We mould plastic and rubber parts, assemble small appliances by hand, and already make a charging dock for floor robots.
Our retail customers now want the robot to go with it: a robot vacuum cleaner with a mop, for homes with hard floors and short carpet.

1. Volume: 100,000 a year.
2. In one pass it vacuums and wipes a strip at least 130 mm wide. The user wets and washes the cloth.
3. Suction of 1 kPa at the fan.
4. In a square corner, no more than 35 mm stays unswept, measured on the diagonal.
5. It passes under furniture 105 mm high and between chair legs 400 mm apart.
6. Mass up to 3.5 kg.
7. It runs on 12 V, like our other appliances, for 1.5 h a charge at a mean draw of 24 W.
8. It drives at 0.2 m/s or more until the charge is used up.
9. Our dock gives 19 V on two sprung contacts, 76 mm apart and 50 mm in from the robot's front edge, which press upward at 11 to 12 mm above the floor. Plus is on the robot's right. The dock sends a 38 kHz infrared beacon. A full charge takes 8 h at most.
10. A push of 8 N on the front stops it. It mustn't mark furniture or drive off a stair, and it stops when lifted.
11. It holds 0.25 litres of dirt. Emptying it, clearing hair and changing the cloth need no tools; changing the battery needs one screwdriver.
12. It survives a foot set on top by mistake, 200 N.
13. It must pass IEC 60335-2-2.
14. Parts and labour: 55 euros at most.
15. We have no paint shop, and our largest press takes parts up to 400 mm across.

# The design

**Shape, wheels and weight**

Corners and chair legs pull against each other. A flat-fronted body sweeps corners well, but it swings its own corners when it turns. With the drive wheels 58 mm behind the middle, a 340 mm flat front needs 567 mm of room to turn on the spot; a round body needs 454 mm. I choose the round body, 340 mm across, and let two side brushes reach into the corners. Each stands 89 mm ahead of the middle and 93 mm out, and its tufts reach 83 mm. With the body against both walls, about 28 mm of the diagonal stays unswept.

Wheels on the middle line would turn in less space. But their wells would run into the side brush drives. So the wheels go behind the middle and one caster runs in front.

That puts the heavy parts at the tail. The 560 g battery lies over the mop. Moved 180 mm forward, it would shift the centre of mass by 0.56 × 180 / 3 = 34 mm and take about 3 N off each tyre. That would leave roughly 6 N, no more than the suspension's own push, and the body would ride up on its springs.

**Drive**

At the 3.5 kg limit, I allow a tenth of the weight for rolling on carpet and 1 N for the cloth: 4.4 N, or 2.2 N a wheel. On a 37 mm tyre radius that is 0.08 N m. A brushed 12 V motor through three spur stages (4 × 3.67 × 4.33 = 63.6) gives 0.22 N m rated, and 4,600 rpm becomes 0.28 m/s. At the stalled 0.9 N m the last mesh carries 0.9 / 0.0208 = 43 N. On 5.8 mm of face at module 0.8, with a form factor of 0.3, that is about 31 MPa. Moist nylon yields at some 40 MPa, less when warm, so repeated stalls have to be tested. The axle runs in two 686 ball bearings.

The gear case is also the suspension arm. It pivots ahead of the axle and drops the wheel 24 mm. A long spring pulls with about 8 N at 37 mm from the pivot, so 5.4 N at the tyre, and a switch senses the last of the drop when the robot is lifted. Its signal stops the wheels. It must also stop the roller, side brushes and fan, which would otherwise go on turning beside the user's fingers, and keep all off until the button is pressed; that isn't in the model yet. The price of this layout is that the wheel's own pull presses the arm down. I estimate 9 N on a tyre against 6 N of spring and arm weight, so the arm leaves its stop at just under 4 N of pull a wheel.

A foot on the top mustn't load the arm's bearings or the switch. A post under the shell stands 0.2 mm over ribs on each wheel hood, right above the arm's stop.

**The way of the dirt**

A bristle roller lifts dirt up a rubber ramp of 45 degrees, whose tip runs 0.4 mm over the floor. Suction alone would leave everything to a fan that gets 12 W of the 24. The roller turns at 1,200 rpm. Its motor lies above it and drives through a toothed belt and a gear pair, 5:1 together. The driven end has a sealed ball bearing. The other end turns in an acetal block that lifts out with the roller.

The bin sits behind the roller and lifts out through a lid in the top. It is a wedge, so lowering it closes it on foam gaskets at inlet and outlet, with no latch. Under the filter it holds about 57 × 136 × 41 mm, or 0.32 litres. Only 0.14 litres of that lies below the inlet's sill, and a rubber flap holds back the rest.

The 60 mm impeller runs at 13,000 rpm, so its rim moves at 41 m/s. Half of ρu² is 1.0 kPa, just the target, so leaks matter. The impeller is therefore shrouded and the filter tray has a sealing lip.

The mop hangs on two posts with magnets, in carriers that float 0.8 mm up and 2.5 mm down. Only its weight presses the cloth down. That suits the small motors, but it won't scrub.

**Touching, seeing and docking**

Infrared sensors alone miss thin or dark legs, so the front half is a moving bumper with five obstacle sensors behind its window. Two springs hold it out with 3 N and reach 5.4 N after 4 mm. They absorb only 0.017 J of the 0.12 J in a 3 kg robot at 0.28 m/s. The rest has to end on the chassis rim, so the guide slots run 1 mm past the travel and spare their pegs. A rubber strip meets the furniture first.

Three cliff sensors look down. The front one is 43 mm ahead of the trailing caster's contact, which leaves 0.15 s to stop; just after reversing, before the caster has swung round, it is 0.07 s. That is too little at a stair, so after reversing the controller must first turn the robot 15 degrees on the spot, which swings the caster aside, and then keep it to 0.2 m/s until the caster trails again, over a distance to be found by test: 43 - 12 = 31 mm give about 0.15 s once more. This has still to be programmed. There is none at the tail, so the robot may only reverse over floor it has just crossed.

Two brass pads, 21 × 16 mm, meet the dock's contacts. Two receivers in front and one behind find its beacon.

**Making it for the price**

At 100,000 a year nearly everything is injection moulded, mostly with 0.6 to 1 degree of draft. The shells are ABS. The gear cases and belt case are glass-filled nylon, because they hold bearings and gear centres. With no paint shop, every colour is in the plastic. The 340 mm top shell fits the press in one piece.

The 55 euros decide several things. All six motors are brushed. The battery is a ten-cell nickel-metal hydride pack; lithium would be lighter, but needs cell protection, and the mass limit doesn't force it. One brass pinion serves four motors, one gear cover fits both sides, and one headed pin is both caster stem and roller pin. The side brush drives are identical; the left motor's leads are swapped in the plug so that it turns the other way.

Some mould halves slide on each other at steep faces, in the chassis' mouth, the wheel hoods and the fan scroll. They need hardened inserts there.

**Leads, assembly and service**

Each wheel has one six-pole plug for motor, encoder and drop switch, with slack at the pivot. Slotted ribs beside the bin hold the leads that run to the tail. Battery and bumper leads have loops, so they unplug with the part taken off.

Wheel modules, brush drives, roller drive and fan are built aside and go into the chassis from above. The main board and top shell follow, then the bumper from the front, then battery and hatch from below. The user lifts out the bin, slides two latches to free the roller, and pulls off the side brushes and mop by hand. Two cross-head screws and four tabs hold the battery hatch.

**Check against the brief**

- Volume: not shown; moulding suits it, but tool capacity and assembly hours have to be worked out.
- Strip: met, about 146 mm both swept and wiped against 130 asked, with a gap of some 5 mm in the bristles at the guard's middle bar, where pick-up is to be tested.
- Suction: not shown; 1.0 kPa by calculation leaves no margin, and 9.2 V gives only about 0.6, so the fan needs a faster motor or larger impeller.
- Corner: met, 28 mm of the 35 allowed.
- Furniture: met, 95.2 mm of 105 high over the button, 340 mm wide and 352 mm of 400 over the tufts. It can't turn on the spot between those chair legs.
- Mass: about 3.0 kg by estimate, to be weighed.
- Running time: 12 V × 3.5 Ah / 24 W = 1.75 h, met if the 24 W holds, which is to be tested. With every motor at its rated current it is 1.3 h, and 1.5 h would take 4 Ah.
- Speed: 0.28 m/s at 12 V, and 0.2 m/s, the least allowed, on the short stretch after each reversal. At the 9.2 V cut-off the voltage alone brings it to 0.21 m/s, so the end of the charge is to be tested, and the cut-off raised if need be.
- Dock: the beacon and the pads' places fit, 76 mm apart and 50 mm in. Their height, 11.4 mm, is only 0.4 mm inside the limit, so its tolerances must be worked out. Charging at 0.9 A takes about 5 h of the 8 allowed, met as long as the main switch is left on.
- Push: to be tested, above all at the bumper's ends; head-on the springs take 5.4 N, and the switches add to that.
- Marks, stairs and lifting: not shown; the rubber strip, cliff sensors and drop switches are there, but the turn after reversing and the stop of all drives on lifting have still to be programmed, and then all three tested.
- Dirt: to be tested; there are 0.32 litres of room, but at 0.25 the flap has to open against the dirt; if it can't, the inlet must be raised.
- Service: met but for the caster: hair round its pressed-in axle can't be cleared by hand, so its roller must be made to snap out.
- Foot on top: to be tested.
- IEC 60335-2-2: to be tested; pack and board are fused, and the main switch cuts all drives.
- Cost: not shown until priced against the 55 euros. The brushed motors, hydride cells and shared parts serve it.
- Press and paint: met, 340 mm of 400 and no painted part.

One weakness touches the short carpet. The caster's cone ends 4 mm over the floor, so I promise no climbing of thresholds; the pull to climb a carpet's edge has to be worked out, and the cone raised if it is too much.

design.py (build123d, millimetres) builds the pieces and their assembly, and ends with product, the parts list, where each made piece names the folder of its shop programs. Its other words: bodies: what moves as one, the first standing still; joins: how the copies of a body hold; joints: a tree, each at 0 in the pose drawn; stops: copies that meet at the end of a range; couples: gears, screws, belts and cables; followers: pushed along until they touch; rolls: how it runs on the floor; springs: their two ends; cables: drawn only; order: each copy with the way it comes from, and how far; show: about six seconds of the product at work; along: threaded on before the wire is fixed; bends: pressed aside as the other moves; limbs: a latch, tab or flap that bends as part of its piece; yearly: how many are made in a year; spec: the ratings, loads, sizes and flows of such a product; drives: what moves each axis. Part 1 of 4:

FILE: design.py
"""Round floor robot that sweeps, vacuums and wipes. The nose points to -x, its left side to -y."""

import functools
import math

from build123d import *


# Moulding
WALL = 2.6
THIN = 1.6
RIB = 1.4
DRAFT = 1.0
CORE_DRAFT = 0.6
SHUT_DRAFT = 3  # where the halves of a mould slide on each other
SEAM = 0.3
GATE_ROOM = 0.6  # for the stump of a gate

# Thread-forming screws 2.9 and 2.2: pilot, clearance hole, boss, room for the head
PILOT, CLEAR, BOSS, HEAD_ROOM = 2.3, 3.3, 6.0, 6.6
SMALL_PILOT, SMALL_CLEAR, SMALL_BOSS, SMALL_HEAD_ROOM = 1.7, 2.6, 4.8, 4.9

# Body
BELLY = 12
FLOOR = BELLY + WALL
SKIRT = 26
RIM_TOP = SKIRT + WALL
TOP = 94
TOP_FLAT_R = 118
EDGE_R, EDGE_Z = 157.6, 86
TAIL_X = -3  # centre of the tail's wall
TAIL_WALL = [(165.5, SKIRT), (163, 56), (EDGE_R, EDGE_Z)]
CHEEK_R, CHEEK_LEAN = 170, 0.06
CHEEK_X = 5
CHEEK_BEVEL = {172: [(-10, 74), (51, 69), (89, 59.5), (103, 54), (112, 45), (123, 22), (125, 14)],
               78: [(-10, 132), (51, 126), (91, 108.5), (113, 88), (129, 62), (142, 27), (144, 18)]}
NOSE_X, NOSE_R = 1, 158.8  # chassis and shell behind the bumper: its lip lands on this rim after 4 ahead and 3 at the sides
DECK_Z, DECK_R = 82.5, 141
DECK_KNEE, DECK_EDGE = (3.8, 153.6, 79), (7.5, 151.3)  # centre, radius and height of the bevel that leaves room under the bumper's shoulder
SCOOP_X, SCOOP_HALF, SCOOP_SLOPE = 112, 42, 13.5
OPEN_NOSE = [(-3, RIM_TOP + 0.1), (-3.2, 33), (-24, 33), (-26, 78.5)]
BELLY_X, BELLY_FLAT_R, BELLY_RIM_R = 2, 134, 152.5
CHIN_X, CHIN_Y = -137, 52
TOWERS = {(-120, 86): 66, (-120, -86): 66, (18, 154): 66, (18, -154): 66, (45, 93): 76, (45, -93): 76, (151, -10): 66}
FLOOR_RIBS = [*((-91, -59.5, y - 0.6, y + 0.6, 25) for y in (-12, 12)), *((x - 0.6, x + 0.6, -99, -61.5, 28) for x in (72, 88)), (65.4, 66.6, 58, 99, 28),
              *((125, 152, y - 0.6, y + 0.6, 28) for y in (-22, 22))]
COMBS, COMB_Z = (-3, 38), 40  # slotted ribs that hold the leads beside the bin, and the foot of their slots
RIM_COMB, RIM_COMB_Z = (-44, 137), (39, 47)  # holds the leads of a bump switch and a cliff sensor
TOP_RIBS = [*((k * angle, 96, low) for k in (-1, 1) for angle, low in ((78, 84), (96, 80))), *((angle, 88, 85) for angle in (-30, -12, 6))]  # angle, inner end, lower edge

# Louvres and rear window
LOUVRE_Z, LOUVRE_PITCH, LOUVRE_W = 48.5, 6, 2.2
LOUVRE_HALF = [63, 67, 71, 76, 81]
LOUVRE_BORDER = [(78, SKIRT - 1), (87, 48), (96, 62), (108, 75.4)]
LOUVRE_RIBS = [-56, -28, 28, 56]
GROOVE_W, GROOVE_DEPTH = 1.2, 0.6
REAR_WINDOW = [(-21.5, 32), (21.5, 32), (16.5, 44.5), (-16.5, 44.5)]
REAR_EYE_X, REAR_EYE_Z, REAR_EYE_D = 156.5, 38.5, 7
PANE = 1.6

# Bumper
BUMPER_R, BUMPER_WALL, BUMPER_END = 167, 3, -4
BUMPER_KNEE, BUMPER_CREASE, BUMPER_RAKE = 40, 78.5, 5  # between these heights the nose curves back so far, while the ends stay in line with the cheeks
BUMPER_ROUND = (5.6, 161.9, 81.3)  # centre, radius and height half way round the shoulder
SHOULDER = [(6.5, 158.6, 83.5), (10.5, 157.9, 87.4), (0, 146.5, 88.4)]  # the same at the foot of the step, at its edge, and at the top
UNDER_SHOULDER = [(6.2, 156.8, 81.6), (10.4, 155.6, 85), (10.4, 140, 86.6)]
BUMPER_TRAVEL = 4
BUMPER_LIP_R = 161.8
BUMPER_FLANGE_R = 146
WINDOW = [(-200, 42.8), (-17, 42.8), (-33, 72.5), (-200, 72.5)]
STRIP = [(-200, 32), (-29, 32), (-19, 39), (-21, 42.5), (-200, 42.5)]
STRIP_T = 2.5
EYE_BOARD_Z, EYE_BOARD_R, EYE_BOARD_END = 49, (149.5, 161.6), 105  # the arc of board that carries the infrared parts
EYE_PLUG = (-146.5, 0)  # JST PH, ten poles
EYE_ANGLES, EYE_R, EYE_PITCH, EYE_D = [114, 153, 180, 207, 246], 158.2, 9, 4
EYE_SIZE, RECEIVER_SIZE = (10, 15), (10, 8)
RAIL_ANGLES, RAIL_SCREW_R = [108, 162, 198, 252], 157.5  # four screws draw rail, board and bumper together
BEACON_ANGLES = [170, 190]  # the two receivers that steer it on to the dock
TONGUE_Z = 29.5
TONGUE_TOP = TONGUE_Z + WALL
BUMP_SPRING_Y, BUMP_SPRING_X, BUMP_SPRING_D = 50, (-134, -118), 6
BUMP_SWITCH = (-58, 129)
SWITCH_T, SWITCH_HOLES, SWITCH_HINGE, SWITCH_LEVER, SWITCH_LIFT = 5.8, 6.5, (-5.4, 5.3), 10.8, 12.5
SWITCH_PEG, SWITCH_PRESSED = 1.9, 6  # from the pegs to the lever's tip, when it is pressed home
OVAL_SCREW, OVAL_PEG, OVAL_W = (-111, 58.5), (-124.5, 64.5), 15
OVAL_Z, PEG_D = (12.6, 20.5), 4.2
SLOT_FLARE, SLOT_SPARE = 1.5, 1  # a tongue's slot widens to each side, and runs on past the travel, so that no bump ends on the peg

# Underside fittings
PAD_X, PAD_Y, PAD_L, PAD_W, PAD_T, PAD_LEG, PAD_Z = -119, 38, 21, 16, 0.46, 10, 11.4
PAD_SHOULDER, PAD_HEIGHT, PAD_FOLD = 1.2, 8, FLOOR - PAD_Z + 0.04  # a leg before it is folded over, and the fold
PAD_TAB, PAD_SLIT, PAD_SLIT_Z = (2.8, 11), 0.8, 2.4  # tab for a 2.8 push-on receptacle, DIN 46244: width and height
CLIFF = [(-146.5, 0, 180), (-18, 149.6, 97), (-18, -149.6, 263)]
CLIFF_SIZE, CLIFF_EAR, CLIFF_Z = (10, 28), 19, (30, 34.5)
CLIFF_EAR_SIDE = [0, 0, 180]
CLIFF_RELIEF, CLIFF_RELIEF_Z = ([(-21, 141), (-5, 135), (-1, 148), (-19, 148)], [(-19, 144.5), (-6, 143), (-4, 147.5), (-18, 147.5)]), 20.5  # scoop at the rear end of each side sensor
ROCKER_AT, ROCKER_Z, ROCKER_WELL, ROCKER_HOLE = (112, -99), 30, 25.5, 20

# Caster
CASTER_X, CASTER_TRAIL, CASTER_R, CASTER_W = -115, 12, 12, 21
CASTER_CONE_Z, CASTER_FOOT, CASTER_AXLE = (4, 13, 26.4), (11, 12.4), (3, 30)  # heights of the cone's foot, knee and top; centre and radius of its foot
CASTER_CONE_R, CASTER_WELL_R, CASTER_WELL_Z = 23.5, 25, 28
STEM_D, STEM_Z, STEM_SEAT, STEM_TOP = 5, 25, 33, 42

# Drive wheels; gear pairs are module, pinion's teeth, wheel's teeth, profile shift
TYRE_R, TYRE_Y, TYRE_W, TYRE_BLOCKS, TREAD, DRUM_R = 37, 103, 17, 20, 2.5, 32
WHEEL_STAGES = [(0.5, 10, 40, 0.4), (0.6, 12, 44, 0.3), (0.8, 12, 52, 0.3)]
BACKLASH = 0.16  # of the module
FIRST_U, SECOND_U, ARM = (sum(m * (a + b) / 2 for m, a, b, _ in WHEEL_STAGES[:n]) for n in (1, 2, 3))
ARM_TILT, ARM_DROP, ARM_Y = 5, 27, 121.5
PIVOT_X, PIVOT_Z = 3, TYRE_R + ARM * math.sin(math.radians(ARM_TILT))
AXLE_X = PIVOT_X + ARM * math.cos(math.radians(ARM_TILT))
CASE_LOBES = [(0, 0, 14.3), (17.5, 57, -40), (ARM, 0, 25.5), (ARM + 24.7, 0, 4.2)]  # round the motor, the waist, round the axle, the corner
CASE_SCREWS = [(-9.9, 0), (36, 16.7), (36, -16.7), CASE_LOBES[3][:2]]
CASE_WALL, CASE_SEAM, SCREW_SEAT, COVER_FACE, COVER_EDGE = 2, 8.5, 12, 19, 1.6
COVER_FLAT, COVER_BEVEL = [(0, 0, 2.5), (ARM, 0, 16.5)], 22  # the flat of the cover's face, and the slope round it
GEAR_PIN, GEAR_PIN_L, GEAR_PIN_W, GEAR_W = 2, 14, 1.2, (3.2, 13.4)
BEARING_D, BEARING_BORE, BEARING_W, BEARING_AT = 13, 6, 5, (-3.5, 12.8)  # 686
AXLE_HEX, AXLE_NOSE_HEX, AXLE_END = 7, 5, -13
AXLE_SCREW, AXLE_THREAD_L, AXLE_DRILL = (2.5, 8), 5.5, (2.05, 7)  # M2.5 screw that keeps the wheel on: size, depth of the thread, tapping drill and its depth
AXLE_COLLAR = (BEARING_AT[0] + BEARING_W, BEARING_AT[1] - 0.1)
SLEEVE_D, TRUNNION_D, ARM_PLAY = 28, 8, 0.25
HOOK_R, HOOK_HALF, HOOK_W = 37, 3.5, (4.5, CASE_SEAM)
WELL = [(-19, 98.3), (99, 98.3), (99, 129.5), (79, 144.5), (-19, 144.5)]
WHEEL_SLOT = [(12, 100.8), (96.4, 100.8), (96.4, 121.5), (86.5, 121.5), (86.5, 135.8), (78.5, 141.8), (9, 141.8), (12, 122)]
SADDLE_Y = (118.2, 121.1)
HOOD_SCREWS = {(-24.5, 120): 0, (32, 92.8): 90, (88, 92.8): 90, (56, 149.5): 270}  # and the way from each to the hood
HOOD_ROOF = TYRE_R + CASE_LOBES[2][2]
HOOD_TOP = HOOD_ROOF + CASE_WALL
HOOD_RIB_Z, HOOD_PROP = HOOD_TOP + 6, (AXLE_X, 137)  # ribs over the arm's stop, and the post that leads a load on the top down to them
SPRING_Y, SPRING_END, SPRING_D = ARM_Y + sum(HOOK_W) / 2, 74, 6.5
DROP_SWITCH = (26.8, 132.4)  # the arm's hook presses it over the last 2 mm of the wheel's drop

# Side brushes
BRUSH_AT, BRUSH_R, BRUSH_HUB_R, BRUSH_HUB_Z = (-89, 93), 83, 12, (10, 18)
BRUSH_SLOPE, BRUSH_ARM_R, BRUSH_ROOT_Z, TUFT_D = 17, 27, 15.5, 3.2
BRUSH_STAGES = [(0.5, 10, 48, 0.4), (0.5, 12, 60, 0.3)]
IDLER_U = BRUSH_STAGES[1][0] * (BRUSH_STAGES[1][1] + BRUSH_STAGES[1][2]) / 2
BRUSH_MOTOR_U = IDLER_U + BRUSH_STAGES[0][0] * (BRUSH_STAGES[0][1] + BRUSH_STAGES[0][2]) / 2
BRUSH_CASE_TURN, BRUSH_TURNS = 98, (-48, 36)
BRUSH_LOBES = [(0, 0, 17.8), (BRUSH_MOTOR_U, 0, 14)]
BRUSH_EARS = [(-7, 21), (-7, -21), (53, 0)]
BRUSH_CASE_Z, BRUSH_EAR_Z, BRUSH_LID_Z, BRUSH_WALL, BRUSH_LID_T = 26, 36.2, 38, 1.8, 2
BRUSH_JOURNAL, BRUSH_HEX, DISH_Z = 8, 6.8, 19
BRUSH_BEAD_Z, BRUSH_BEAD = 15.4, 0.5  # the hub's bead snaps so deep into a groove of the post

# Roller and its drive
ROLLER_X, ROLLER_Z, ROLLER_R = -36, 20.5, 20.5  # the bristles are 1 longer, and drawn as the floor bends them
ROLLER_Y, ROLLER_TUBE, ROLLER_FLANGE, ROLLER_PEG = (-64.5, 88), (20, 14.6), 26, 6
RIDGE_R, RIDGE_CREST, RIDGE_FLANK = 13, 0.8, 50  # the ridges between the rows; their flanks lean so that four slides draw clear
ROLLER_ROWS, ROW_TUFTS, ROLLER_TWIST, ROLLER_TURN, ROW_GAP = 4, 16, 75, 68, 3  # tufts in half a row; rows and ridges part in the middle for the guard's bar
TUFT_SPREAD, TUFT_LEG = 6.6, ((1.3, 3.6), (2.8, 5.8))  # a tuft's width at its tip; each of its legs across and along the row, at the core and at the tip
ROOT_D, ROOT_DEPTH = 2.4, 2.6  # a tuft is stapled so deep into its hole
FELT_D, FELT_BORE, FELT_T = 14, 5.2, 1
PEG_END, PEG_FLOAT, FLANGE_ROOM = 5, 0.1, 0.6  # the socket's floor and the felt take the roller's thrust, while both flanges run clear
CHAMBER_R, CHAMBER_Y, CHAMBER_BACK, MOUTH_LEAN = 22, (-67, 96.5), -11, 10
MOUTH_Y, MOUTH_Z = (-22, 46), (37, 55)
BLOCK_Y, BLOCK_HALF, BLOCK_POCKET_Y = (91.2, 103), 6, 109.5
BELT_CASE_Y, BELT_CASE_W, BELT_W = -69.5, 18.6, (11.1, 17.1)
ROLLER_BEARING, ROLLER_BEARING_AT = (12, 21, 5), 1  # 6801, sealed
ROLLER_STAGE = (0.8, 16, 24, 0.1)
PULLEY_TEETH, BELT_TEETH, BELT_PITCH = (40, 12), 55, 2  # GT2
PULLEY_AT = (0, ROLLER_STAGE[0] * (ROLLER_STAGE[1] + ROLLER_STAGE[2]) / 2)
BELT_CENTRES, BELT_ANGLE, BELT_SETTING = 27.55, 143, 0.4  # the motor slides so far each way to set the belt
ROLLER_MOTOR_AT = (BELT_CENTRES * math.cos(math.radians(BELT_ANGLE)), PULLEY_AT[1] + BELT_CENTRES * math.sin(math.radians(BELT_ANGLE)))
BELT_LOBES = [(0, 0, 12.2), (*PULLEY_AT, 16), (*ROLLER_MOTOR_AT, 15)]
BELT_SCREWS = [(12.2, 29), (-35, 41.6), (-29.5, 15.7)]
BELT_EARS, BELT_EAR_Y, BELT_EAR_Z, BELT_WELL_Z = (-56, -29), -96.5, 29, 26.6

# Guard, lip and latches
GUARD = [(-66, -113.5), (-2.8, -113.5), (-2.8, 113.5), (-66, 113.5), (-66, 63), (-76.5, 59), (-76.5, -59), (-66, -63)]
RECESS = 2
GUARD_OPENING, GUARD_NOSE_Z, GUARD_HUMP_Z = (-54, -13.5, -67, 90.5), 7.2, 6
GUARD_TABS, TAB_W = (-45, 45), 8
LIP_TIP, LIP_BACK, LIP_END, LIP_Z, LIP_HOLE_X = -20, -8.5, 9, 0.4, -33.5
LATCH_Y, LATCH_X, LATCH_W, LATCH_Z, LATCH_TRAVEL = 85, (3, 26.5), 22.5, (10, 12.9), 4
LATCH_NOSE, LATCH_RAMP, GUARD_RAMP = GUARD[1][0] - 1.2, (0.85, 1.65), (0.8, 1.55)  # ramps of 27 degrees: the guard pushes the latches back as it shuts
LATCH_POST, LATCH_SLOT_END, LATCH_SLOT_W, KEEPER_Z = (6, 12), 24, 5.6, 19

# Hatch, battery and mop
HATCH = [(54, -96.5), (97, -96.5), (97, -91), (104, -83.5), (133, -83.5), (144, -54), (146, 0), (142, 60), (126, 96), (54, 96)]
HATCH_FLAT_R, HATCH_SCREWS, HATCH_SEAT, HATCH_TABS = 140, [(127, 79), (131, -71)], 27, (-81.5, 81.5)
BATTERY, BATTERY_CELL = (56, 123.5, -60, 26), 17
BATTERY_Z, BAY_TOP, BAY_TABS = (17.2, 52.2), 52.4, (-42, 8)  # two more tabs of the hatch carry the battery's front
BATTERY_SOCKET, SOCKET_H = (BATTERY[1] - 14, BATTERY[2] + 10), 9  # JST VH, three poles
MOP_SLOTS, MOP_SLOT = [(74, 42), (133.5, -44)], (11.5, 27)
MOP_X, MOP_Y, MOP_Z = (61, 146), 87.5, (2.1, 7.2, 10.6)  # at the ridge between its chamfers; heights of the sole, the ridge and the top
MOP_CHAMFERS, MOP_CORNER = ((3, 4), (3.2, 2.2)), (3.5, 3)  # under and over the ridge, and at the corners: along and across
MOP_SEAT, MOP_RIM_Y = 9.1, 84  # the yellow top and the cloth's ends lie so high, between the rims
NOTCH_X, NOTCH_W, NOTCH_Y = 102, 15, 77
CLOTH_T, CLOTH_Y, CLOTH_LAP = 2, 82.5, 4.6  # the lap lies on top of the plate
HEM_SPAN, HEM_TURNS = 92, (181, 24)  # the angle that a hem covers, and where the front and the rear one lie
QUILT, STITCH_W, STITCH_DEPTH, OVERLOCK = 16, 0.6, (-0.3, 0.1), (4, 2.5)  # the thread lies so far in and out of the cloth; width and pitch of the zigzag
MOP_TOP_X, MOP_TOP_T, MOP_RISE, MOP_FLOAT = (69.2, 137.8), 1.9, 0.8, 2.5
MOP_RIBS = (-56, -19, 19, 56)
MOP_POST_D, MOP_POST_Z, CARRIER_FLANGE_Z = 8, 18.2, 21.7
MAGNET_D, MAGNET_H = 6, 3
TAPE_X, TAPE = (66.2, 140.8), (5, 160, 0.8)  # hook tape under both ends of the cloth

# Bin, lid and button
BIN_Z, BIN_BACK, BIN_Y, BIN_WALL, BIN_BACK_LEAN = (16.8, 85), 49, 70, 2.2, 3
BAY_Y, BAY_BACK = 73.5, 53.6
GASKET_T, GASKET_GAP, GASKET_W = 2, 1.5, 3  # soft open-cell foam, faced with a slippery film
BIN_PLAY, FRONT_GUIDES, BACK_GUIDES = 0.1, (-56, 60), (-30, 40)  # ribs that hold the bin against its gaskets
CATCH_W, CATCH_Z, CATCH_BARB, CATCH_LEG = 10, 71, 0.7, 4.6  # lugs on the bin's ends, and the loops of its cover
TRAY_POSTS, TRAY_POST_D = [(x, y) for x in (0, 34) for y in (-62, 62)], 5.4  # the filter's tray hangs on the cover
TRAY_LIP_H, TRAY_LIP_T, TRAY_LIP_BEND = 4, 1, 0.6  # its lip: height, thickness, and how far the bin's wall bends it in
TRAY_FOOT, TRAY_FLOOR = 1.5, 1.8  # from that wall to the tray's lower edge, and to its floor inside the lip
FLAP_T, FLAP_LAP, FLAP_HEM = 0.5, 2, 4.5  # it overlaps the inlet, and is stuck to the wall by its hem
FILTER, FILTER_Z = (-6, 40, -55, 55), (62, 71)
LID, LID_T, HINGE_X, HINGE_Z, LID_OPEN = (-38, 72, -86, 86), 2, -31, 89.5, 120
LID_MAGNET, LID_MAGNET_Z = (63.5, -30), 89.4
HATCHWAY, COLLAR_Z = (-22, 55, -75, 75), 66
HOLLOW_D, HOLLOW_Z = 24, 85  # for the finger that lifts the lid
BUTTON_X, BUTTON_D, BUTTON_TRAVEL = -82, 22, 1
KEY_HEIGHT, KEY_TRAVEL, KEY_GAP = 5, 1, 0.2  # tact switch 6 x 6 with a silicone dome: it closes after 0.5, and the button stops on the board with 0.2 of its travel left

# Fan
FAN_AT, IMPELLER_R, FAN_EYE, BLADES = (97, 47), 30, 26, 9
SCROLL_Z, SCROLL_R, IMPELLER_Z = (56, 71.5), (32.5, 40), (60.6, 69)
SHROUD_STEP = (28.4, 0.6)  # centres the shroud on the blades
DUCT_Y, DUCT_W, DUCT_END_W, DUCT_L, DUCT_Z = 41, 48, 32, 44, (73.5, 81.5)
BUSH_D, BUSH_BORE, BUSH_L = 5, 2.25, 6.4  # brass, in the impeller's hub
FAN_POSTS, FAN_EAR_Z = [(70, 80), (116, 88), (92, 5)], 69.9

# Boards
BOARD, BOARD_Z, BOARD_T = (-134, -46, -58, 58), 70, 1.6
BOARD_POSTS = [(PAD_X, PAD_Y), (PAD_X, -PAD_Y), (-68, 22), (-68, -22)]
KEY_BOARD, KEY_BOARD_Z, KEY_SCREWS = (-99, -62, -22, 22), 83, [(BUTTON_X, 17.5), (BUTTON_X - 5, -17.5)]

# Motors: can diameter and length, boss, shaft diameter and length, screw circle, thread
WHEEL_MOTOR = (24.4, 31, 6.4, 2, 7.5, 17, 3)  # RF-370
BRUSH_MOTOR = (32, 19.5, 6.4, 2, 7.7, 17, 2.5)  # RF-500
ROLLER_MOTOR = (27.7, 37.8, 10, 2.3, 18, 16, 2.5)  # RS-385
FAN_MOTOR = (27.7, 32.6, 10, 2.3, 11, 16, 2.5)  # RS-365
MOTOR_SCREW_L, MOTOR_THREAD_L = 4, 3  # a screw goes 2 into the can

SIDES = (-1, 1)


def tan(degrees):
    return math.tan(math.radians(degrees))


def polar(r, degrees, about=(0, 0)):
    return about[0] + r * math.cos(math.radians(degrees)), about[1] + r * math.sin(math.radians(degrees))


def both(point):
    """A point of the right side and its twin on the left, left first."""
    return [(point[0], side * point[1]) for side in SIDES]


def figure(points, r=0):
    """Sketch of a polygon with corners of radius r."""
    with BuildSketch() as sketch:
        Polygon(*points, align=None)
        if r:
            fillet(sketch.vertices(), r)
    face = sketch.face()
    return face if face.normal_at().Z > 0 else -face


def rect(x0, x1, y0, y1, r=0):
    return figure([(x0, y0), (x1, y0), (x1, y1), (x0, y1)], r)


def around(centre, length, width, r=0):
    return rect(centre[0] - length / 2, centre[0] + length / 2, centre[1] - width / 2, centre[1] + width / 2, r)


def disc(centre, d):
    return Face(Wire.make_circle(d / 2, Plane((*centre, 0))))


def hexagon(across):
    return figure([polar(across / math.sqrt(3), 60 * k) for k in range(6)])


def hull(*circles):
    """Sketch round circles (x, y, r), listed anticlockwise; one with a negative radius lies outside, and makes a waist."""
    pairs = list(zip(circles, circles[1:] + circles[:1]))
    ways = [math.degrees(math.atan2(b[1] - a[1], b[0] - a[0]) - math.acos((a[2] - b[2]) / math.dist(a[:2], b[:2]))) for a, b in pairs]
    edges = []
    for (a, b), way, after in zip(pairs, ways, ways[1:] + ways[:1]):
        turn = (after - way) % math.copysign(360, b[2])
        edges += [Edge.make_line(polar(a[2], way, a), polar(b[2], way, b)), Edge.make_three_point_arc(*(polar(b[2], way + turn * t, b) for t in (0, 0.5, 1)))]
    return Face(Wire(edges))


def sector(inner, outer, start, end):
    """Sketch of a part of a ring, between two angles."""
    inside, outside = ([polar(r, at) for at in (start, (start + end) / 2, end)] for r in (inner, outer))
    return Face(Wire([Edge.make_three_point_arc(*outside), Edge.make_line(outside[-1], inside[-1]), Edge.make_three_point_arc(*inside[::-1]), Edge.make_line(inside[0], outside[0])]))


def oblong(a, b, width):
    return hull((*a, width / 2), (*b, width / 2))


def grown(sketch, by):
    face = Face(sketch.outer_wire().offset_2d(by, kind=Kind.INTERSECTION))
    return face if face.normal_at().Z > 0 else -face


def pad(sketch, root, tip, draft=0.0):
    """The sketch extruded from height root to height tip, narrowing by the draft."""
    block = Solid.extrude(Pos(0, 0, root) * sketch, (0, 0, tip - root))
    if draft:
        sides = [f for f in block.faces() if abs(f.normal_at().Z) < 0.5]
        block = block.draft(sides, Plane((0, 0, root), z_dir=(0, 0, tip - root)), draft)
    return block


def rib(sketch, root, tip, draft=CORE_DRAFT):
    """As pad, but the sketch gives the size at the tip."""
    return pad(sketch, tip, root, -draft)


def post(centre, d, root, tip, draft=CORE_DRAFT):
    """A round boss or core pin with diameter d at its tip."""
    plane, height = Plane((*centre, root), x_dir=(1, 0, 0), z_dir=(0, 0, tip - root)), abs(tip - root)
    return Solid.make_cone(d / 2 + height * tan(draft), d / 2, height, plane) if draft else Solid.make_cylinder(d / 2, height, plane)


def bore(centre, d, z0, z1):
    return post(centre, d, z0, z1, 0)


def pilot(centre, d, mouth, end):
    """A drafted hole for a thread-forming screw, with diameter d half way down."""
    return post(centre, d - abs(end - mouth) * tan(CORE_DRAFT), mouth, end)


def bearing_seat(centre, d, floor, mouth):
    """Grips on a straight land next to its floor, and widens toward the mouth."""
    land = floor + math.copysign(2.8, mouth - floor)
    return [bore(centre, d, floor, land), post(centre, d, mouth, land)]


def along_y(sketch, y0, y1, draft=0.0):
    """A sketch in x and z, extruded from y0 to y1."""
    return Plane.XZ * pad(sketch, -y0, -y1, draft)


def along_x(sketch, x0, x1, draft=0.0):
    """A sketch in y and z, extruded from x0 to x1."""
    return Plane.YZ * pad(sketch, x0, x1, draft)


def turned(points, centre=(0, 0)):
    """A profile of (radius, height) revolved about an upright axis; a pair in brackets is an arc through the first to the second."""
    edges, last = [], points[0]
    for point in [*points[1:], points[0]]:
        arc = isinstance(point, list)
        edges.append(Edge.make_three_point_arc(last, *point) if arc else Edge.make_line(last, point))
        last = point[-1] if arc else point
    return Pos(*centre) * Solid.revolve(Plane.XZ * Face(Wire(edges)), 360, Axis.Z)


def blend(*sections):
    """A ruled loft through (sketch, height) pairs."""
    return Solid.make_loft([(Pos(0, 0, z) * sketch).outer_wire() for sketch, z in sections], ruled=True)


def rings(*rows, ruled=True):
    """A loft through level circles (x of the centre, radius, height)."""
    return Solid.make_loft([Wire.make_circle(r, Plane((x, 0, z))) for x, r, z in rows], ruled=ruled)


def flipped(shape):
    return shape.mirror(Plane.XZ)


def pair(*shapes):
    """Features of the right side with their twins on the left."""
    return [twin for shape in shapes for twin in (shape, flipped(shape))]


def ring_of(shape, count, start=0.0):
    return [Rot(0, 0, start + 360 * k / count) * shape for k in range(count)]


def join(*shapes):
    add(list(shapes))


def cut(*shapes):
    add(list(shapes), mode=Mode.SUBTRACT)


def teeth(module, count, shift, phase=0.0):
    """Sketch of an involute gear, 20 degrees; with phase 0 a tooth points along x, with 0.5 a gap."""
    pitch = module * count / 2
    base, root, tip = pitch * math.cos(math.radians(20)), pitch - module * (1.25 - shift), pitch + module * (1 + shift)

    def half(r):
        roll = math.acos(base / r)
        return math.degrees((math.pi / 2 + 2 * shift * tan(20) - BACKLASH / 2) / count + tan(20) - math.radians(20) - math.tan(roll) + roll)

    start = max(base, root)
    radii, edges = (start, 0.6 * start + 0.4 * tip, tip), []
    for k in range(count):
        at = 360 * (k + phase) / count
        up, down = [polar(r, at - half(r)) for r in radii], [polar(r, at + half(r)) for r in radii[::-1]]
        gap = [down[-1], polar(root, at + half(start)), polar(root, at + 360 / count - half(start)), polar(start, at + 360 / count - half(start))]
        edges += [Edge.make_three_point_arc(*up), Edge.make_line(up[-1], down[0]), Edge.make_three_point_arc(*down)]
        edges += [Edge.make_line(a, b) for a, b in zip(gap, gap[1:]) if math.dist(a, b) > 1e-6]
    return Face(Wire(edges))


def pinion_teeth(stage):
    return teeth(stage[0], stage[1], stage[3])


def wheel_teeth(stage):
    return teeth(stage[0], stage[2], -stage[3], 0.5)


def ratio(stage):
    return stage[2] / stage[1]


def brush_place(side):
    return Pos(BRUSH_AT[0], side * BRUSH_AT[1]) * Rot(0, 0, -side * BRUSH_CASE_TURN)


def spot(place, point):
    return tuple((place * Pos(*point)).position)


def cliff_place(k):
    return Pos(*CLIFF[k][:2]) * Rot(0, 0, CLIFF[k][2] + CLIFF_EAR_SIDE[k])


def mouth_x(z, out=0.0):
    """The leaning back wall of the roller chamber at height z, or a plane that far behind it."""
    return CHAMBER_BACK - (z - BELLY - RECESS) * tan(MOUTH_LEAN) + out / math.cos(math.radians(MOUTH_LEAN))


def cheek_r(z, foot=CHEEK_R):
    return foot - (z - SKIRT) * CHEEK_LEAN


# ---------------------------------------------------------------- top shell

def crown(inset):
    """Profile of the top from its edge to the axis."""
    return [[(138, 91.3 - inset), (TOP_FLAT_R, TOP - inset)], (0, TOP - inset)]


@functools.cache
def tail_body(inset=0.0):
    (r0, z0), (r1, z1), (r2, z2) = TAIL_WALL
    foot = [(0, z0 - 1), (r0 - inset, z0 - 1)] if inset else [(0, z0)]
    return turned([*foot, (r0 - inset, z0), [(r1 - inset, z1), (r2 - 0.85 * inset, z2 - 0.85 * inset)], *crown(inset)], (TAIL_X, 0))


def cheek(inset):
    """The raised side, bounded by a bevel that follows the top edge and sweeps down to the skirt."""
    wires = []
    for y, line in CHEEK_BEVEL.items():
        points = [Vector(x - inset, y, z - 1.1 * inset) for x, z in line]
        corner = Vector(points[0].X, y, points[-1].Z)
        wires.append(Wire([Edge.make_spline(points, parameters=[0, 2, 3.3, 4, 4.7, 5.7, 6]), Edge.make_line(points[-1], corner), Edge.make_line(corner, points[0])]))
    low, high = SKIRT - bool(inset), EDGE_Z - 1.5 - inset
    band = turned([(145, low), (cheek_r(low) - inset, low), (cheek_r(high) - inset, high), (145, high)])
    return band & Solid.make_loft(wires, ruled=True)


@functools.cache
def shell_body(inset=0.0):
    """Outside of the top shell, or with an inset the room in it."""
    low = SKIRT - bool(inset)
    with BuildPart() as body:
        join(tail_body(inset), *pair(cheek(inset)))
        step = along_y(figure([(-200, low - 1), (CHEEK_X + inset, low - 1), (CHEEK_X + inset + 1, TOP + 1), (-200, TOP + 1)]), -200, 200)
        nose_foot = low - 1 if inset else RIM_TOP + 0.1
        (knee_x, knee_r, knee_z), (edge_x, edge_r) = DECK_KNEE, DECK_EDGE
        nose = rings((NOSE_X, NOSE_R - inset, nose_foot), (knee_x, knee_r - inset, knee_z - inset / 2), (edge_x, edge_r - inset / 2, DECK_Z - inset))
        cut(step - nose - post((0, 0), 2 * (DECK_R - inset), DECK_Z - 8, TOP + 2, 3))
        scoop = figure([(SCOOP_X, TOP + 0.3 - inset), (170, TOP + 0.3 - inset - (170 - SCOOP_X) * tan(SCOOP_SLOPE)), (170, TOP + 5), (SCOOP_X, TOP + 5)])
        cut(along_y(scoop, -60, 60) & pad(rect(100, 190, -SCOOP_HALF - inset, SCOOP_HALF + inset), TOP + 2, 70, 25))  # finger grip
    return body.part


def louvre_border(grow, back=175):
    right = [(y + grow, z) for y, z in LOUVRE_BORDER[:-1]] + [(LOUVRE_BORDER[-1][0] + 1.7 * grow, LOUVRE_BORDER[-1][1] + grow)]
    return along_x(figure(right + [(-y, z) for y, z in right[::-1]]), 100, back)


def louvres():
    """The five slots, the grooves in which they run on, and the groove that frames them."""
    levels = [LOUVRE_Z + k * LOUVRE_PITCH for k in range(len(LOUVRE_HALF))]
    slots = [along_x(figure([(-half + 0.8, z - LOUVRE_W / 2), (half - 0.8, z - LOUVRE_W / 2), (half + 0.8, z + LOUVRE_W / 2), (-half - 0.8, z + LOUVRE_W / 2)]), 166, 132, CORE_DRAFT) for z, half in zip(levels, LOUVRE_HALF)]
    lines = [along_x(rect(-120, 120, z + 0.1, z + 0.1 + GROOVE_W), 100, 175) & louvre_border(-0.3) for z in levels[:-1]]
    frame = louvre_border(GROOVE_W / 2) - louvre_border(-GROOVE_W / 2)
    return slots, frame.fuse(*lines) - tail_body(GROOVE_DEPTH)


def lid_outline(gap=0.0, front=0.0):
    x0, x1, y0, y1 = LID
    with BuildSketch() as outline:
        add(rect(x0 - gap - front, x1 + gap, y0 - gap, y1 + gap))
        fillet(outline.vertices().group_by(Axis.X)[-1], 24 + gap)
        fillet(outline.vertices().group_by(Axis.X)[0], 1 + gap)
    return outline.face()


HINGE_SWING = math.hypot(HINGE_X - LID[0], TOP - HINGE_Z) + SEAM  # room for the tail of the lid


def duct_notch():
    """The fan's duct reaches the bin through the collar."""
    top, half = DUCT_Z[1] + GASKET_W + 1, DUCT_W / 2 + GASKET_W + 1.5
    face = HATCHWAY[1] - (TOP - LID_T - top) * tan(CORE_DRAFT) - 0.1
    return rib(rect(face, face + 6, DUCT_Y - half, DUCT_Y + half), COLLAR_Z - 1, top, SHUT_DRAFT)


def make_top_shell():
    front, ledge, roof = HINGE_SWING - (HINGE_X - LID[0]) - SEAM, TOP - LID_T, TOP - WALL / 2
    trough = rect(HINGE_X - HINGE_SWING, HATCHWAY[0] - 2, LID[2] - SEAM, LID[3] + SEAM, 1)
    (slots, grooves), seat = louvres(), LID_MAGNET_Z - SEAM
    with BuildPart() as shell:
        add(shell_body())
        cut(shell_body(WALL))
        cut(along_y(figure([(-200, OPEN_NOSE[0][1]), *OPEN_NOSE, (-200, OPEN_NOSE[-1][1])]), -200, 200))  # open behind the bumper
        cut(post((NOSE_X, 0), 2 * (NOSE_R - 2), SKIRT - 1, CLIFF_Z[1] + THIN + 0.5))  # room for the side cliff sensors
        cut(grooves, along_x(grown(figure(REAR_WINDOW, 2.5), SEAM), 150, 175) - tail_body(PANE))
        cut(*slots, along_x(disc((0, REAR_EYE_Z), REAR_EYE_D), 150, 175))
        # Ribs behind the slats, screw bosses, and the posts that hold the bumper's tongues down, keep the switches on their pegs and stand on the wheel hoods
        inside = [rib(rect(math.sqrt(157.5 ** 2 - y * y) + TAIL_X - 2, 170, y - 0.55, y + 0.55), TOP, LOUVRE_Z - 4) for y in LOUVRE_RIBS]
        inside += [post(at, BOSS - 0.4, TOP, seam) for at, seam in TOWERS.items()]
        inside += [post(at, SMALL_BOSS, TOP, KEY_BOARD_Z + BOARD_T) for at in KEY_SCREWS]
        held = [(BUMP_SWITCH, 5, TONGUE_Z + WALL / 2 + SWITCH_T / 2 + SEAM), ((DROP_SWITCH[0], DROP_SWITCH[1] + SWITCH_HOLES / 2), 5, HOOD_TOP + SWITCH_T + 3 * SEAM), (HOOD_PROP, 10, HOOD_RIB_Z + 0.2)]
        inside += pair(*(rib(around(at, *size), DECK_Z + 10, z) for at, across, z in held for size in ((across, 1.1), (1.1, across))))
        # The rib across a tongue spans its slot; the one along it only stiffens, and ends higher
        inside += pair(rib(around((OVAL_PEG[0], OVAL_PEG[1] + 0.7), 1.1, 12), DECK_Z + 10, TONGUE_TOP + SEAM), rib(around(OVAL_PEG, 8, 1.1), DECK_Z + 10, TONGUE_TOP + 3))
        inside += [Rot(0, 0, angle) * rib(rect(r0, 175, -0.65, 0.65), TOP, low) for angle, r0, low in TOP_RIBS]
        core = shell_body(WALL / 2)
        join(*(feature & core for feature in inside), *(post(at, BOSS - 0.4, OPEN_NOSE[-1][1] + 0.1, seam) for at, seam in TOWERS.items() if at[0] < 0))
        cut(*(pilot(at, PILOT, seam, seam + 11) for at, seam in TOWERS.items()))
        cut(*(pilot(at, SMALL_PILOT, KEY_BOARD_Z + BOARD_T, TOP - WALL) for at in KEY_SCREWS))
        # Seat of the lid, trough for its tail, and the collar that guides the bin
        join(pad(lid_outline(SEAM + WALL, front), roof, ledge - WALL, DRAFT), pad(grown(trough, 2), roof, HINGE_Z - HINGE_SWING - 2, DRAFT),
             pad(grown(rect(*HATCHWAY, 5), 2), roof, COLLAR_Z, CORE_DRAFT), post((LID[1], 0), HOLLOW_D + 2.8, roof, HOLLOW_Z - 2, 20), post(LID_MAGNET, MAGNET_D + 6.4, roof, seat - MAGNET_H - RIB),
             *pair(pad(around((HINGE_X, LID[3] + 2.4), 9, 4), roof, HINGE_Z - 3.2, DRAFT)))
        cut(pad(lid_outline(SEAM, front), ledge, TOP), rib(trough, TOP, HINGE_Z - HINGE_SWING), pad(rect(*HATCHWAY, 5), ledge, COLLAR_Z, CORE_DRAFT),
            post((LID[1], 0), HOLLOW_D, TOP + 0.1, HOLLOW_Z, 20), post(LID_MAGNET, MAGNET_D + 3.6, ledge, seat), bore(LID_MAGNET, MAGNET_D + 0.1, seat, seat - MAGNET_H))
        cut(duct_notch())
        # Each hinge pin lies in a cradle that is open above, and under a bridge that is open below
        eye = GEAR_PIN + 0.2
        cut(*pair(along_y(hull((HINGE_X, HINGE_Z, eye / 2), (HINGE_X, TOP + 2, eye / 2 + 0.15)), LID[3], LID[3] + 2.4),
                  along_y(hull((HINGE_X, HINGE_Z, eye / 2), (HINGE_X, HINGE_Z - 6, eye / 2 + 0.15)), LID[3] + 2.4, LID[3] + 5)))
        cut(bore((BUTTON_X, 0), BUTTON_D + 2 * SEAM, TOP - WALL, TOP))
    return shell.part


def make_lid():
    with BuildPart() as lid:
        join(pad(lid_outline(), TOP - LID_T, TOP))
        ear = hull((HINGE_X, HINGE_Z, 2.6), (HINGE_X, TOP + 3, 3.6))
        join(*pair(along_y(ear, LID[3] - 4.2, LID[3] - 0.1, CORE_DRAFT) & pad(lid_outline(), HINGE_Z - 4, TOP - 0.5)))
        join(post(LID_MAGNET, MAGNET_D + 2.6, TOP - 1, LID_MAGNET_Z), *(rib(rect(-12, 46, y - 0.55, y + 0.55), TOP - 1, BIN_Z[1] + BIN_WALL + 0.5) for y in (-40, 0, 40)))  # the ribs keep the bin down
        cut(*pair(along_y(disc((HINGE_X, HINGE_Z), GEAR_PIN - 0.02), LID[3] - 5, LID[3])), bore(LID_MAGNET, MAGNET_D + 0.1, LID_MAGNET_Z, LID_MAGNET_Z + MAGNET_H))
    return lid.part


def make_button():
    """Frosted, so that the lamps under its skirt light it. A fork on its flange straddles a boss of the shell and keeps it from turning."""
    under, board = TOP - WALL, KEY_BOARD_Z + BOARD_T
    boss = (0, KEY_SCREWS[0][1])
    with BuildPart() as button:
        join(turned([(0, TOP + 1.2), [(5, TOP + 1.1), (BUTTON_D / 2 - 0.1, TOP + 0.7)], (BUTTON_D / 2, under), (BUTTON_D / 2 + 1.5, under), (BUTTON_D / 2 + 1.5, under - 1.2),
                     (BUTTON_D / 2 - 1.4, under - 1.2), (BUTTON_D / 2 - 1.5, TOP - 1.2), (0, TOP - 1.2)]), pad(rect(-4.6, 4.6, BUTTON_D / 2 - 0.5, boss[1] + 0.6, 0.6), under - 1.2, under))
        cut(pad(oblong(boss, (0, boss[1] + 5), SMALL_BOSS + 0.6), under - 1.2, under))
        tip = board + KEY_HEIGHT + KEY_GAP
        join(turned([(0, tip), [(0.8, tip + 0.3), (1.2, tip + 1.1)], (1.25, TOP - 1), (0, TOP - 1)]))  # its round end presses the key
        join(*pair(post((0, 4.6), 1.6, TOP - 1, board + BUTTON_TRAVEL, DRAFT)))  # stops close beside the key, so that a push on the edge still closes it
    return button.part


def make_rear_window():
    with BuildPart() as window:
        join(along_x(figure(REAR_WINDOW, 2.5), 150, 175) & tail_body())
        cut(tail_body(PANE - 0.05))
    return window.part


# ---------------------------------------------------------------- bumper

def bumper_ring(z, out=0.0):
    return BUMPER_RAKE * max((z - BUMPER_KNEE) / (BUMPER_CREASE - BUMPER_KNEE), 0) ** 2, cheek_r(z, BUMPER_R) + out, z


def bumper_foot(out, z0=SKIRT, z1=BUMPER_KNEE):
    """The cone at the foot of the bumper's face, moved outward by out."""
    return turned([(0, z0), (cheek_r(z0, BUMPER_R) + out, z0), (cheek_r(z1, BUMPER_R) + out, z1), (0, z1)])


def bumper_skin(out, z0=BUMPER_KNEE, z1=BUMPER_CREASE):
    """The curved face above it."""
    return rings(*(bumper_ring(z, out) for z in (z0, (z0 + z1) / 2, z1)), ruled=False)


def window_outline(grow=0.0):
    with BuildSketch() as outline:
        add(figure(WINDOW))
        fillet(outline.vertices().group_by(Axis.Y)[-1].sort_by(Axis.X)[-1], 7)
    return along_y(grown(outline.face(), grow) if grow else outline.face(), -200, 200)


def behind_bumper():
    return along_y(figure([(BUMPER_END, 20), (200, 20), (200, 100), (BUMPER_END - 0.9, 100)]), -200, 200)


def eye_place(angle, height=EYE_SIZE[1]):
    """The middle of its face as it stands on the board, with x straight outward."""
    return Rot(0, 0, angle) * Pos(EYE_R, 0, EYE_BOARD_Z + BOARD_T + height / 2)


def beacon_place(angle):
    """The same, with x straight ahead."""
    return Pos(eye_place(angle, RECEIVER_SIZE[1]).position) * Rot(0, 0, 180)


def eye_holes(angle):
    """Slots through the wall, drawn straight ahead or to the side, and wide enough for an eye that looks out aslant."""
    place, levels = (beacon_place(angle), [0]) if angle in BEACON_ANGLES else (eye_place(angle), [k * EYE_PITCH / 2 for k in SIDES])
    through = Pos((place * Pos(3.5, 0, 0)).position) * Rot(0, 0, 90 * round(angle / 90))
    return [through * along_x(oblong((-1, z), (1, z), EYE_D + 0.2), -5, 7) for z in levels]


RAIL_SCREWS = [polar(RAIL_SCREW_R, angle) for angle in RAIL_ANGLES]


def bumper_room(grow=0.0):
    """The inside of the bumper, open at the top."""
    out, crease = grow - BUMPER_WALL, BUMPER_CREASE - 0.8
    roof = rings(bumper_ring(crease, out), *((x, r + grow, z + grow / 2) for x, r, z in UNDER_SHOULDER))
    return bumper_foot(out).fuse(bumper_skin(out, z1=crease), roof, post((0, 0), 2 * BUMPER_FLANGE_R + grow / 3, crease - 5, SHOULDER[-1][2]))


def window_seat():
    """The recess for the window, with a notch behind the buffer strip for the stump of its gate."""
    notch = pad(rect(-200, -150, -12, 12), WINDOW[0][1] - 0.9, WINDOW[0][1])
    return window_outline(0.2).fuse(notch) - bumper_skin(-PANE)


def make_bumper():
    seat = EYE_BOARD_Z + BOARD_T
    boss = oblong((RAIL_SCREW_R, 0), (BUMPER_R + 5, 0), BOSS - 0.6)
    with BuildPart() as bumper:
        join(bumper_foot(0), bumper_skin(0), rings(bumper_ring(BUMPER_CREASE), BUMPER_ROUND, SHOULDER[0], ruled=False), rings(*SHOULDER))
        cut(bumper_room().cut(*(Rot(0, 0, angle) * rib(boss, TOP, seat) for angle in RAIL_ANGLES)))
        cut(behind_bumper(), window_seat())
        cut(*(hole for angle in EYE_ANGLES + BEACON_ANGLES for hole in eye_holes(angle)), *(pilot(at, PILOT, seat, seat + 14) for at in RAIL_SCREWS))
    return bumper.part


def make_front_window():
    with BuildPart() as window:
        join(window_outline() & bumper_skin(0.3))
        cut(bumper_skin(0.05 - PANE))
    return window.part


def make_buffer_strip():
    z0, z1 = STRIP[0][1], STRIP[-1][1]
    with BuildPart() as strip:
        join(turned([(cheek_r(z0, BUMPER_R), z0), (BUMPER_R + STRIP_T - 0.4, z0), (BUMPER_R + STRIP_T - 0.7, z1), (cheek_r(z1, BUMPER_R), z1)]))
        add(along_y(figure(STRIP), -180, 180), mode=Mode.INTERSECT)
    return strip.part

def under_tongues():
    return post((0, 0), 2 * BUMPER_LIP_R - 0.06, SKIRT, TONGUE_Z, 3)


def make_bumper_rail():
    """The bumper's lower lip, with the slotted tongues, spring pegs, switch fingers and screw towers."""
    wall, high = BUMPER_R - BUMPER_WALL - 0.05, SKIRT + 9
    seat, (px, py) = BUMP_SPRING_X[0], OVAL_PEG
    face = BUMP_SWITCH[0] - SWITCH_PRESSED - BUMPER_TRAVEL
    y, root = BUMP_SPRING_Y, 2.25  # the corners of the peg's root grip the spring's end coils
    tongue = figure([(-170, 42), (seat, 42), (seat, y - root), (seat + 2, y - root), (seat + 8, y - 1.4), (seat + 8, y + 1.4), (seat + 2, y + root), (seat, y + root),
                     (seat, py - 7.5), (px + 6, py - 7.5), (px + 6, py + 7.5), (-170, py + 9)])
    end, r = px - BUMPER_TRAVEL - SLOT_SPARE, PEG_D / 2 + 0.2
    slot = hull((px - 0.2, py, r), (end, py + SLOT_FLARE, r), (end, py - SLOT_FLARE, r))
    finger = figure([(face - 6, BUMP_SWITCH[1] - 8), (face, BUMP_SWITCH[1] - 8), (face, 170), (face - 20, 170)], 1)
    with BuildPart() as rail:
        join(turned([(BUMPER_LIP_R - 1, SKIRT), (wall, SKIRT), (cheek_r(high, wall), high), (cheek_r(high, wall) - 1.8, high), (wall - 2.5, SKIRT + WALL), (BUMPER_LIP_R - 1, SKIRT + WALL)]))
        cut(behind_bumper())
        within = turned([(0, SKIRT + 1), (wall - 1, SKIRT + 1), (wall - 1.2, TONGUE_TOP), (0, TONGUE_TOP)])
        join(*pair(*(rib(sketch, SKIRT + 1.5, TONGUE_TOP, DRAFT) & within for sketch in (tongue, finger))))
        web = rib(rect(RAIL_SCREW_R, BUMPER_R, -3.6, 3.6), SKIRT + 1.5, high - 0.5, DRAFT) & bumper_foot(-BUMPER_WALL - 1)
        join(*(post(at, HEAD_ROOM + 2.2, SKIRT + 1.5, EYE_BOARD_Z) for at in RAIL_SCREWS), *(Rot(0, 0, angle) * web for angle in RAIL_ANGLES))
        cut(under_tongues(), *pair(pad(slot, TONGUE_Z, TONGUE_TOP)))
        cut(*(post(at, HEAD_ROOM - 0.6, TONGUE_Z, EYE_BOARD_Z - 2) for at in RAIL_SCREWS), *(bore(at, CLEAR, EYE_BOARD_Z - 2, EYE_BOARD_Z) for at in RAIL_SCREWS))
    return rail.part


OVAL_SPAN = math.dist(OVAL_SCREW, OVAL_PEG)


def oval_place(side):
    (sx, sy), (px, py) = OVAL_SCREW, OVAL_PEG
    return Pos(sx, side * sy) * Rot(0, 0, math.degrees(math.atan2(side * (py - sy), px - sx)))


def make_bumper_keeper():
    """Yellow oval whose peg stands in the slot of a bumper tongue."""
    low, high = OVAL_Z
    outline = oblong((0, 0), (OVAL_SPAN - 1, 0), OVAL_W)
    with BuildPart() as keeper:
        join(pad(outline, high, low, DRAFT))
        fillet(keeper.faces().sort_by(Axis.Z)[0].edges(), 1)
        cut(pad(grown(outline, -THIN), high, low + THIN, DRAFT))
        join(post((0, 0), HEAD_ROOM + 2.4, low + 1, high), bore((OVAL_SPAN, 0), PEG_D, TONGUE_Z - 0.5, TONGUE_TOP), post((OVAL_SPAN, 0), PEG_D, low + 1, TONGUE_Z - 0.5))
        cut(post((0, 0), HEAD_ROOM - 0.2, low, high - 2), bore((0, 0), CLEAR, low, high), post((OVAL_SPAN, 0), 1.7, TONGUE_TOP, low + THIN + 1, 0))
    return keeper.part


# ---------------------------------------------------------------- chassis

@functools.cache
def belly(up=0.0):
    """All that lies above the underside, or above a surface that much further in."""
    shift = up * 0.34
    with BuildPart() as body:
        join(turned([(0, BELLY + up), (BELLY_FLAT_R - shift, BELLY + up), (BELLY_RIM_R - shift, SKIRT + up), (200, SKIRT + up), (200, 100), (0, 100)], (BELLY_X, 0)))
        join(rib(rect(CHIN_X + shift, -90, -CHIN_Y + shift, CHIN_Y - shift), SKIRT + up + 0.5, BELLY + up, 50) & bore((NOSE_X, 0), 2 * (NOSE_R - 3 - up), 0, 50))
    return body.part


def rim_outline():
    """The chassis from above: it lies inside the skirt of the shell."""
    gap = WALL + 0.5
    with BuildSketch() as outline:
        add(disc((NOSE_X, 0), 2 * NOSE_R).intersect(rect(-200, CHEEK_X - SEAM, -200, 200)))
        add(disc((NOSE_X, 0), 2 * (NOSE_R - gap)).intersect(rect(0, 20, -200, 200)))
        add(disc((TAIL_X, 0), 2 * (TAIL_WALL[0][0] - gap)).intersect(rect(CHEEK_X + gap, 200, -200, 200)))
        add(disc((0, 0), 2 * (CHEEK_R - gap)).intersect(figure([(CHEEK_X + gap, -172), (118, -172), (137, -78), (137, 78), (118, 172), (CHEEK_X + gap, 172)])))
    return outline.face()


def guard_outline(grow=0.0):
    return grown(figure(GUARD, 2.6), grow) if grow else figure(GUARD, 2.6)


def hatch_outline(grow=0.0):
    return grown(figure(HATCH, 3.4), grow) if grow else figure(HATCH, 3.4)


def chamber(out):
    """The roller's chamber with the throat that rises to the bin; with out, the outside of its wall."""
    low, r = BELLY + RECESS + (0.5 if out else -1), CHAMBER_R + out
    front, back = polar(r, 178, (ROLLER_X, ROLLER_Z)), polar(r, 50, (ROLLER_X, ROLLER_Z))
    knee = (mouth_x(31 + out / 2, out), 31 + out / 2)
    foot, heel = (front[0] - (front[1] - low) * tan(2), low), (mouth_x(low, out), low)
    section = Face(Wire([Edge.make_three_point_arc(front, polar(r, 110, (ROLLER_X, ROLLER_Z)), back), *(Edge.make_line(a, b) for a, b in ((back, knee), (knee, heel), (heel, foot), (foot, front)))]))
    top = MOUTH_Z[1] + (GASKET_W + 0.5 if out else 0)
    throat = [(ROLLER_X - 4 - out, low), heel, (mouth_x(top, out), top), (mouth_x(top) - 1.5 - (not out) * 1.5, top), (mouth_x(MOUTH_Z[1]) - 3 - out / 2, MOUTH_Z[1] + out), (ROLLER_X - 3 - out, 41 + out)]
    if not out:
        del throat[3]

    def between(y0, y1):
        return pad(rect(-90, 20, y0, y1), low - 1, 70, DRAFT)

    return [along_y(section, -120, 120) & between(CHAMBER_Y[0] - max(out, FLANGE_ROOM), CHAMBER_Y[1] + out),
            along_y(figure(throat), -120, 120) & between(MOUTH_Y[0] - 1 - 1.7 * out, MOUTH_Y[1] + 1 + 1.7 * out)]


def mouth_shut():
    """Where the mould's halves pass each other in the mouth: from the sill's inner edge to the lintel's outer one."""
    return (mouth_x(MOUTH_Z[0]), MOUTH_Z[0]), (mouth_x(MOUTH_Z[1], WALL), MOUTH_Z[1])


def mouth():
    sill, lintel = mouth_shut()
    inner = along_y(figure([sill, lintel, (lintel[0] - 4, lintel[1]), (sill[0] - 4, sill[1])]), -120, 120)
    outer = along_y(figure([sill, (sill[0] + 4, sill[1]), (lintel[0] + 4, lintel[1]), lintel]), -120, 120)
    return [inner & pad(rect(-40, 10, *MOUTH_Y), MOUTH_Z[0] - 1, 60, CORE_DRAFT), outer & pad(rect(-40, 10, *MOUTH_Y), MOUTH_Z[1] + 1, 30, CORE_DRAFT)]


def saddle_notch(d, y0, y1, up):
    """Half a bearing for the wheel arm, open upward or downward."""
    return along_y(hull((PIVOT_X, PIVOT_Z, d / 2), (PIVOT_X, PIVOT_Z + 5 * up, d / 2 + 0.1)), y0, y1)


def arm_bearings(up):
    return [saddle_notch(SLEEVE_D - 0.1 + ARM_PLAY, SADDLE_Y[0] - 1, SADDLE_Y[1] + 1, up), saddle_notch(TRUNNION_D + ARM_PLAY, WELL[3][1] - 3, WELL[3][1] + 1, up),
            saddle_notch(WHEEL_MOTOR[0] + 1.2, WELL[0][1] - 1, WELL[0][1] + 3, up)]


def tab_window(x, y):
    """Opening in a recess through which the tab of a cover reaches over the floor."""
    return [pad(rect(x - SEAM, x + 9, y - TAB_W / 2 - 0.6, y + TAB_W / 2 + 0.6), BELLY + 1, FLOOR + 2.6), pad(rect(x - 5, x, y - TAB_W / 2 - 0.6, y + TAB_W / 2 + 0.6), FLOOR, FLOOR + 2.6)]


def tab_underside(x):
    return [(x - 3.5, FLOOR + 0.8), (x - 2.5, FLOOR + 0.2), (x, FLOOR + 0.2)]


def tab(x, y):
    root, top = BELLY + RECESS - 1, FLOOR + 2.2
    return along_y(figure([(x, root), (x + 4.5, root), (x + 3.5, top), (x - 3.5, top), *tab_underside(x)]), y - TAB_W / 2, y + TAB_W / 2)


def bin_guides(low):
    """Ribs in front of, behind and beside the bin, each with a lead-in."""
    out, top, knee = WALL + GASKET_GAP - BIN_PLAY, COLLAR_Z - 2, BAY_TOP - 6
    front = figure([(mouth_x(low, out), low), (mouth_x(top, out), top), (mouth_x(top, out) - 3, top), (ROLLER_X + 4, 40), (ROLLER_X + 4, low)])
    back = figure([(bin_back(low) + BIN_PLAY, low), (bin_back(knee) + BIN_PLAY, knee), (BAY_BACK + 0.5, BAY_TOP - 1), (BAY_BACK + 0.5, low)])
    side = figure([(BIN_Y + 0.3, low), (BIN_Y + 0.9, knee), (BAY_Y + 0.5, BAY_TOP - 1), (BAY_Y + 0.5, low)])
    ribs = [along_y(section, -80, 80) & rib(rect(-60, 60, y - 0.6, y + 0.6), low, top) for section, places in ((front, FRONT_GUIDES), (back, BACK_GUIDES)) for y in places]
    return ribs + pair(along_x(side, 0, 40) & rib(around((20, BAY_Y), 1.2, 20), low, BAY_TOP))


def belt_opening(grow=0.0):
    return rect(ROLLER_X - 21.5 - grow, ROLLER_X + 16.5 + grow, BELT_CASE_Y - BELT_CASE_W - 2.6 - grow, BELT_CASE_Y + 0.4, 1)


def combs(low):
    """Slotted ribs that the leads are pressed into, which keep them out of the bin's bay and off the moving parts"""
    (x, y), (foot, top) = RIM_COMB, RIM_COMB_Z
    ribs = [rib(rect(at - 0.6, at + 0.6, BAY_Y + 0.5, BAY_Y + 8.3), low, BAY_TOP) - rib(around((at, BAY_Y + 5), 4, 1.8), BAY_TOP + 1, COMB_Z) for at in COMBS]
    return pair(*ribs, rib(around(RIM_COMB, 1.2, 9), low, top) - rib(around(RIM_COMB, 4, 1.8), top + 1, foot))


def receiver_stand(low):
    """Carries the rear receiver behind its window"""
    x, seat = REAR_EYE_X, REAR_EYE_Z - 4
    return [rib(rect(x - 6.4, x - 5.15, -5, 5), low, REAR_EYE_Z - 1.5), *pair(rib(rect(x - 6, x - 1, 2.4, 3.6), low, seat))]
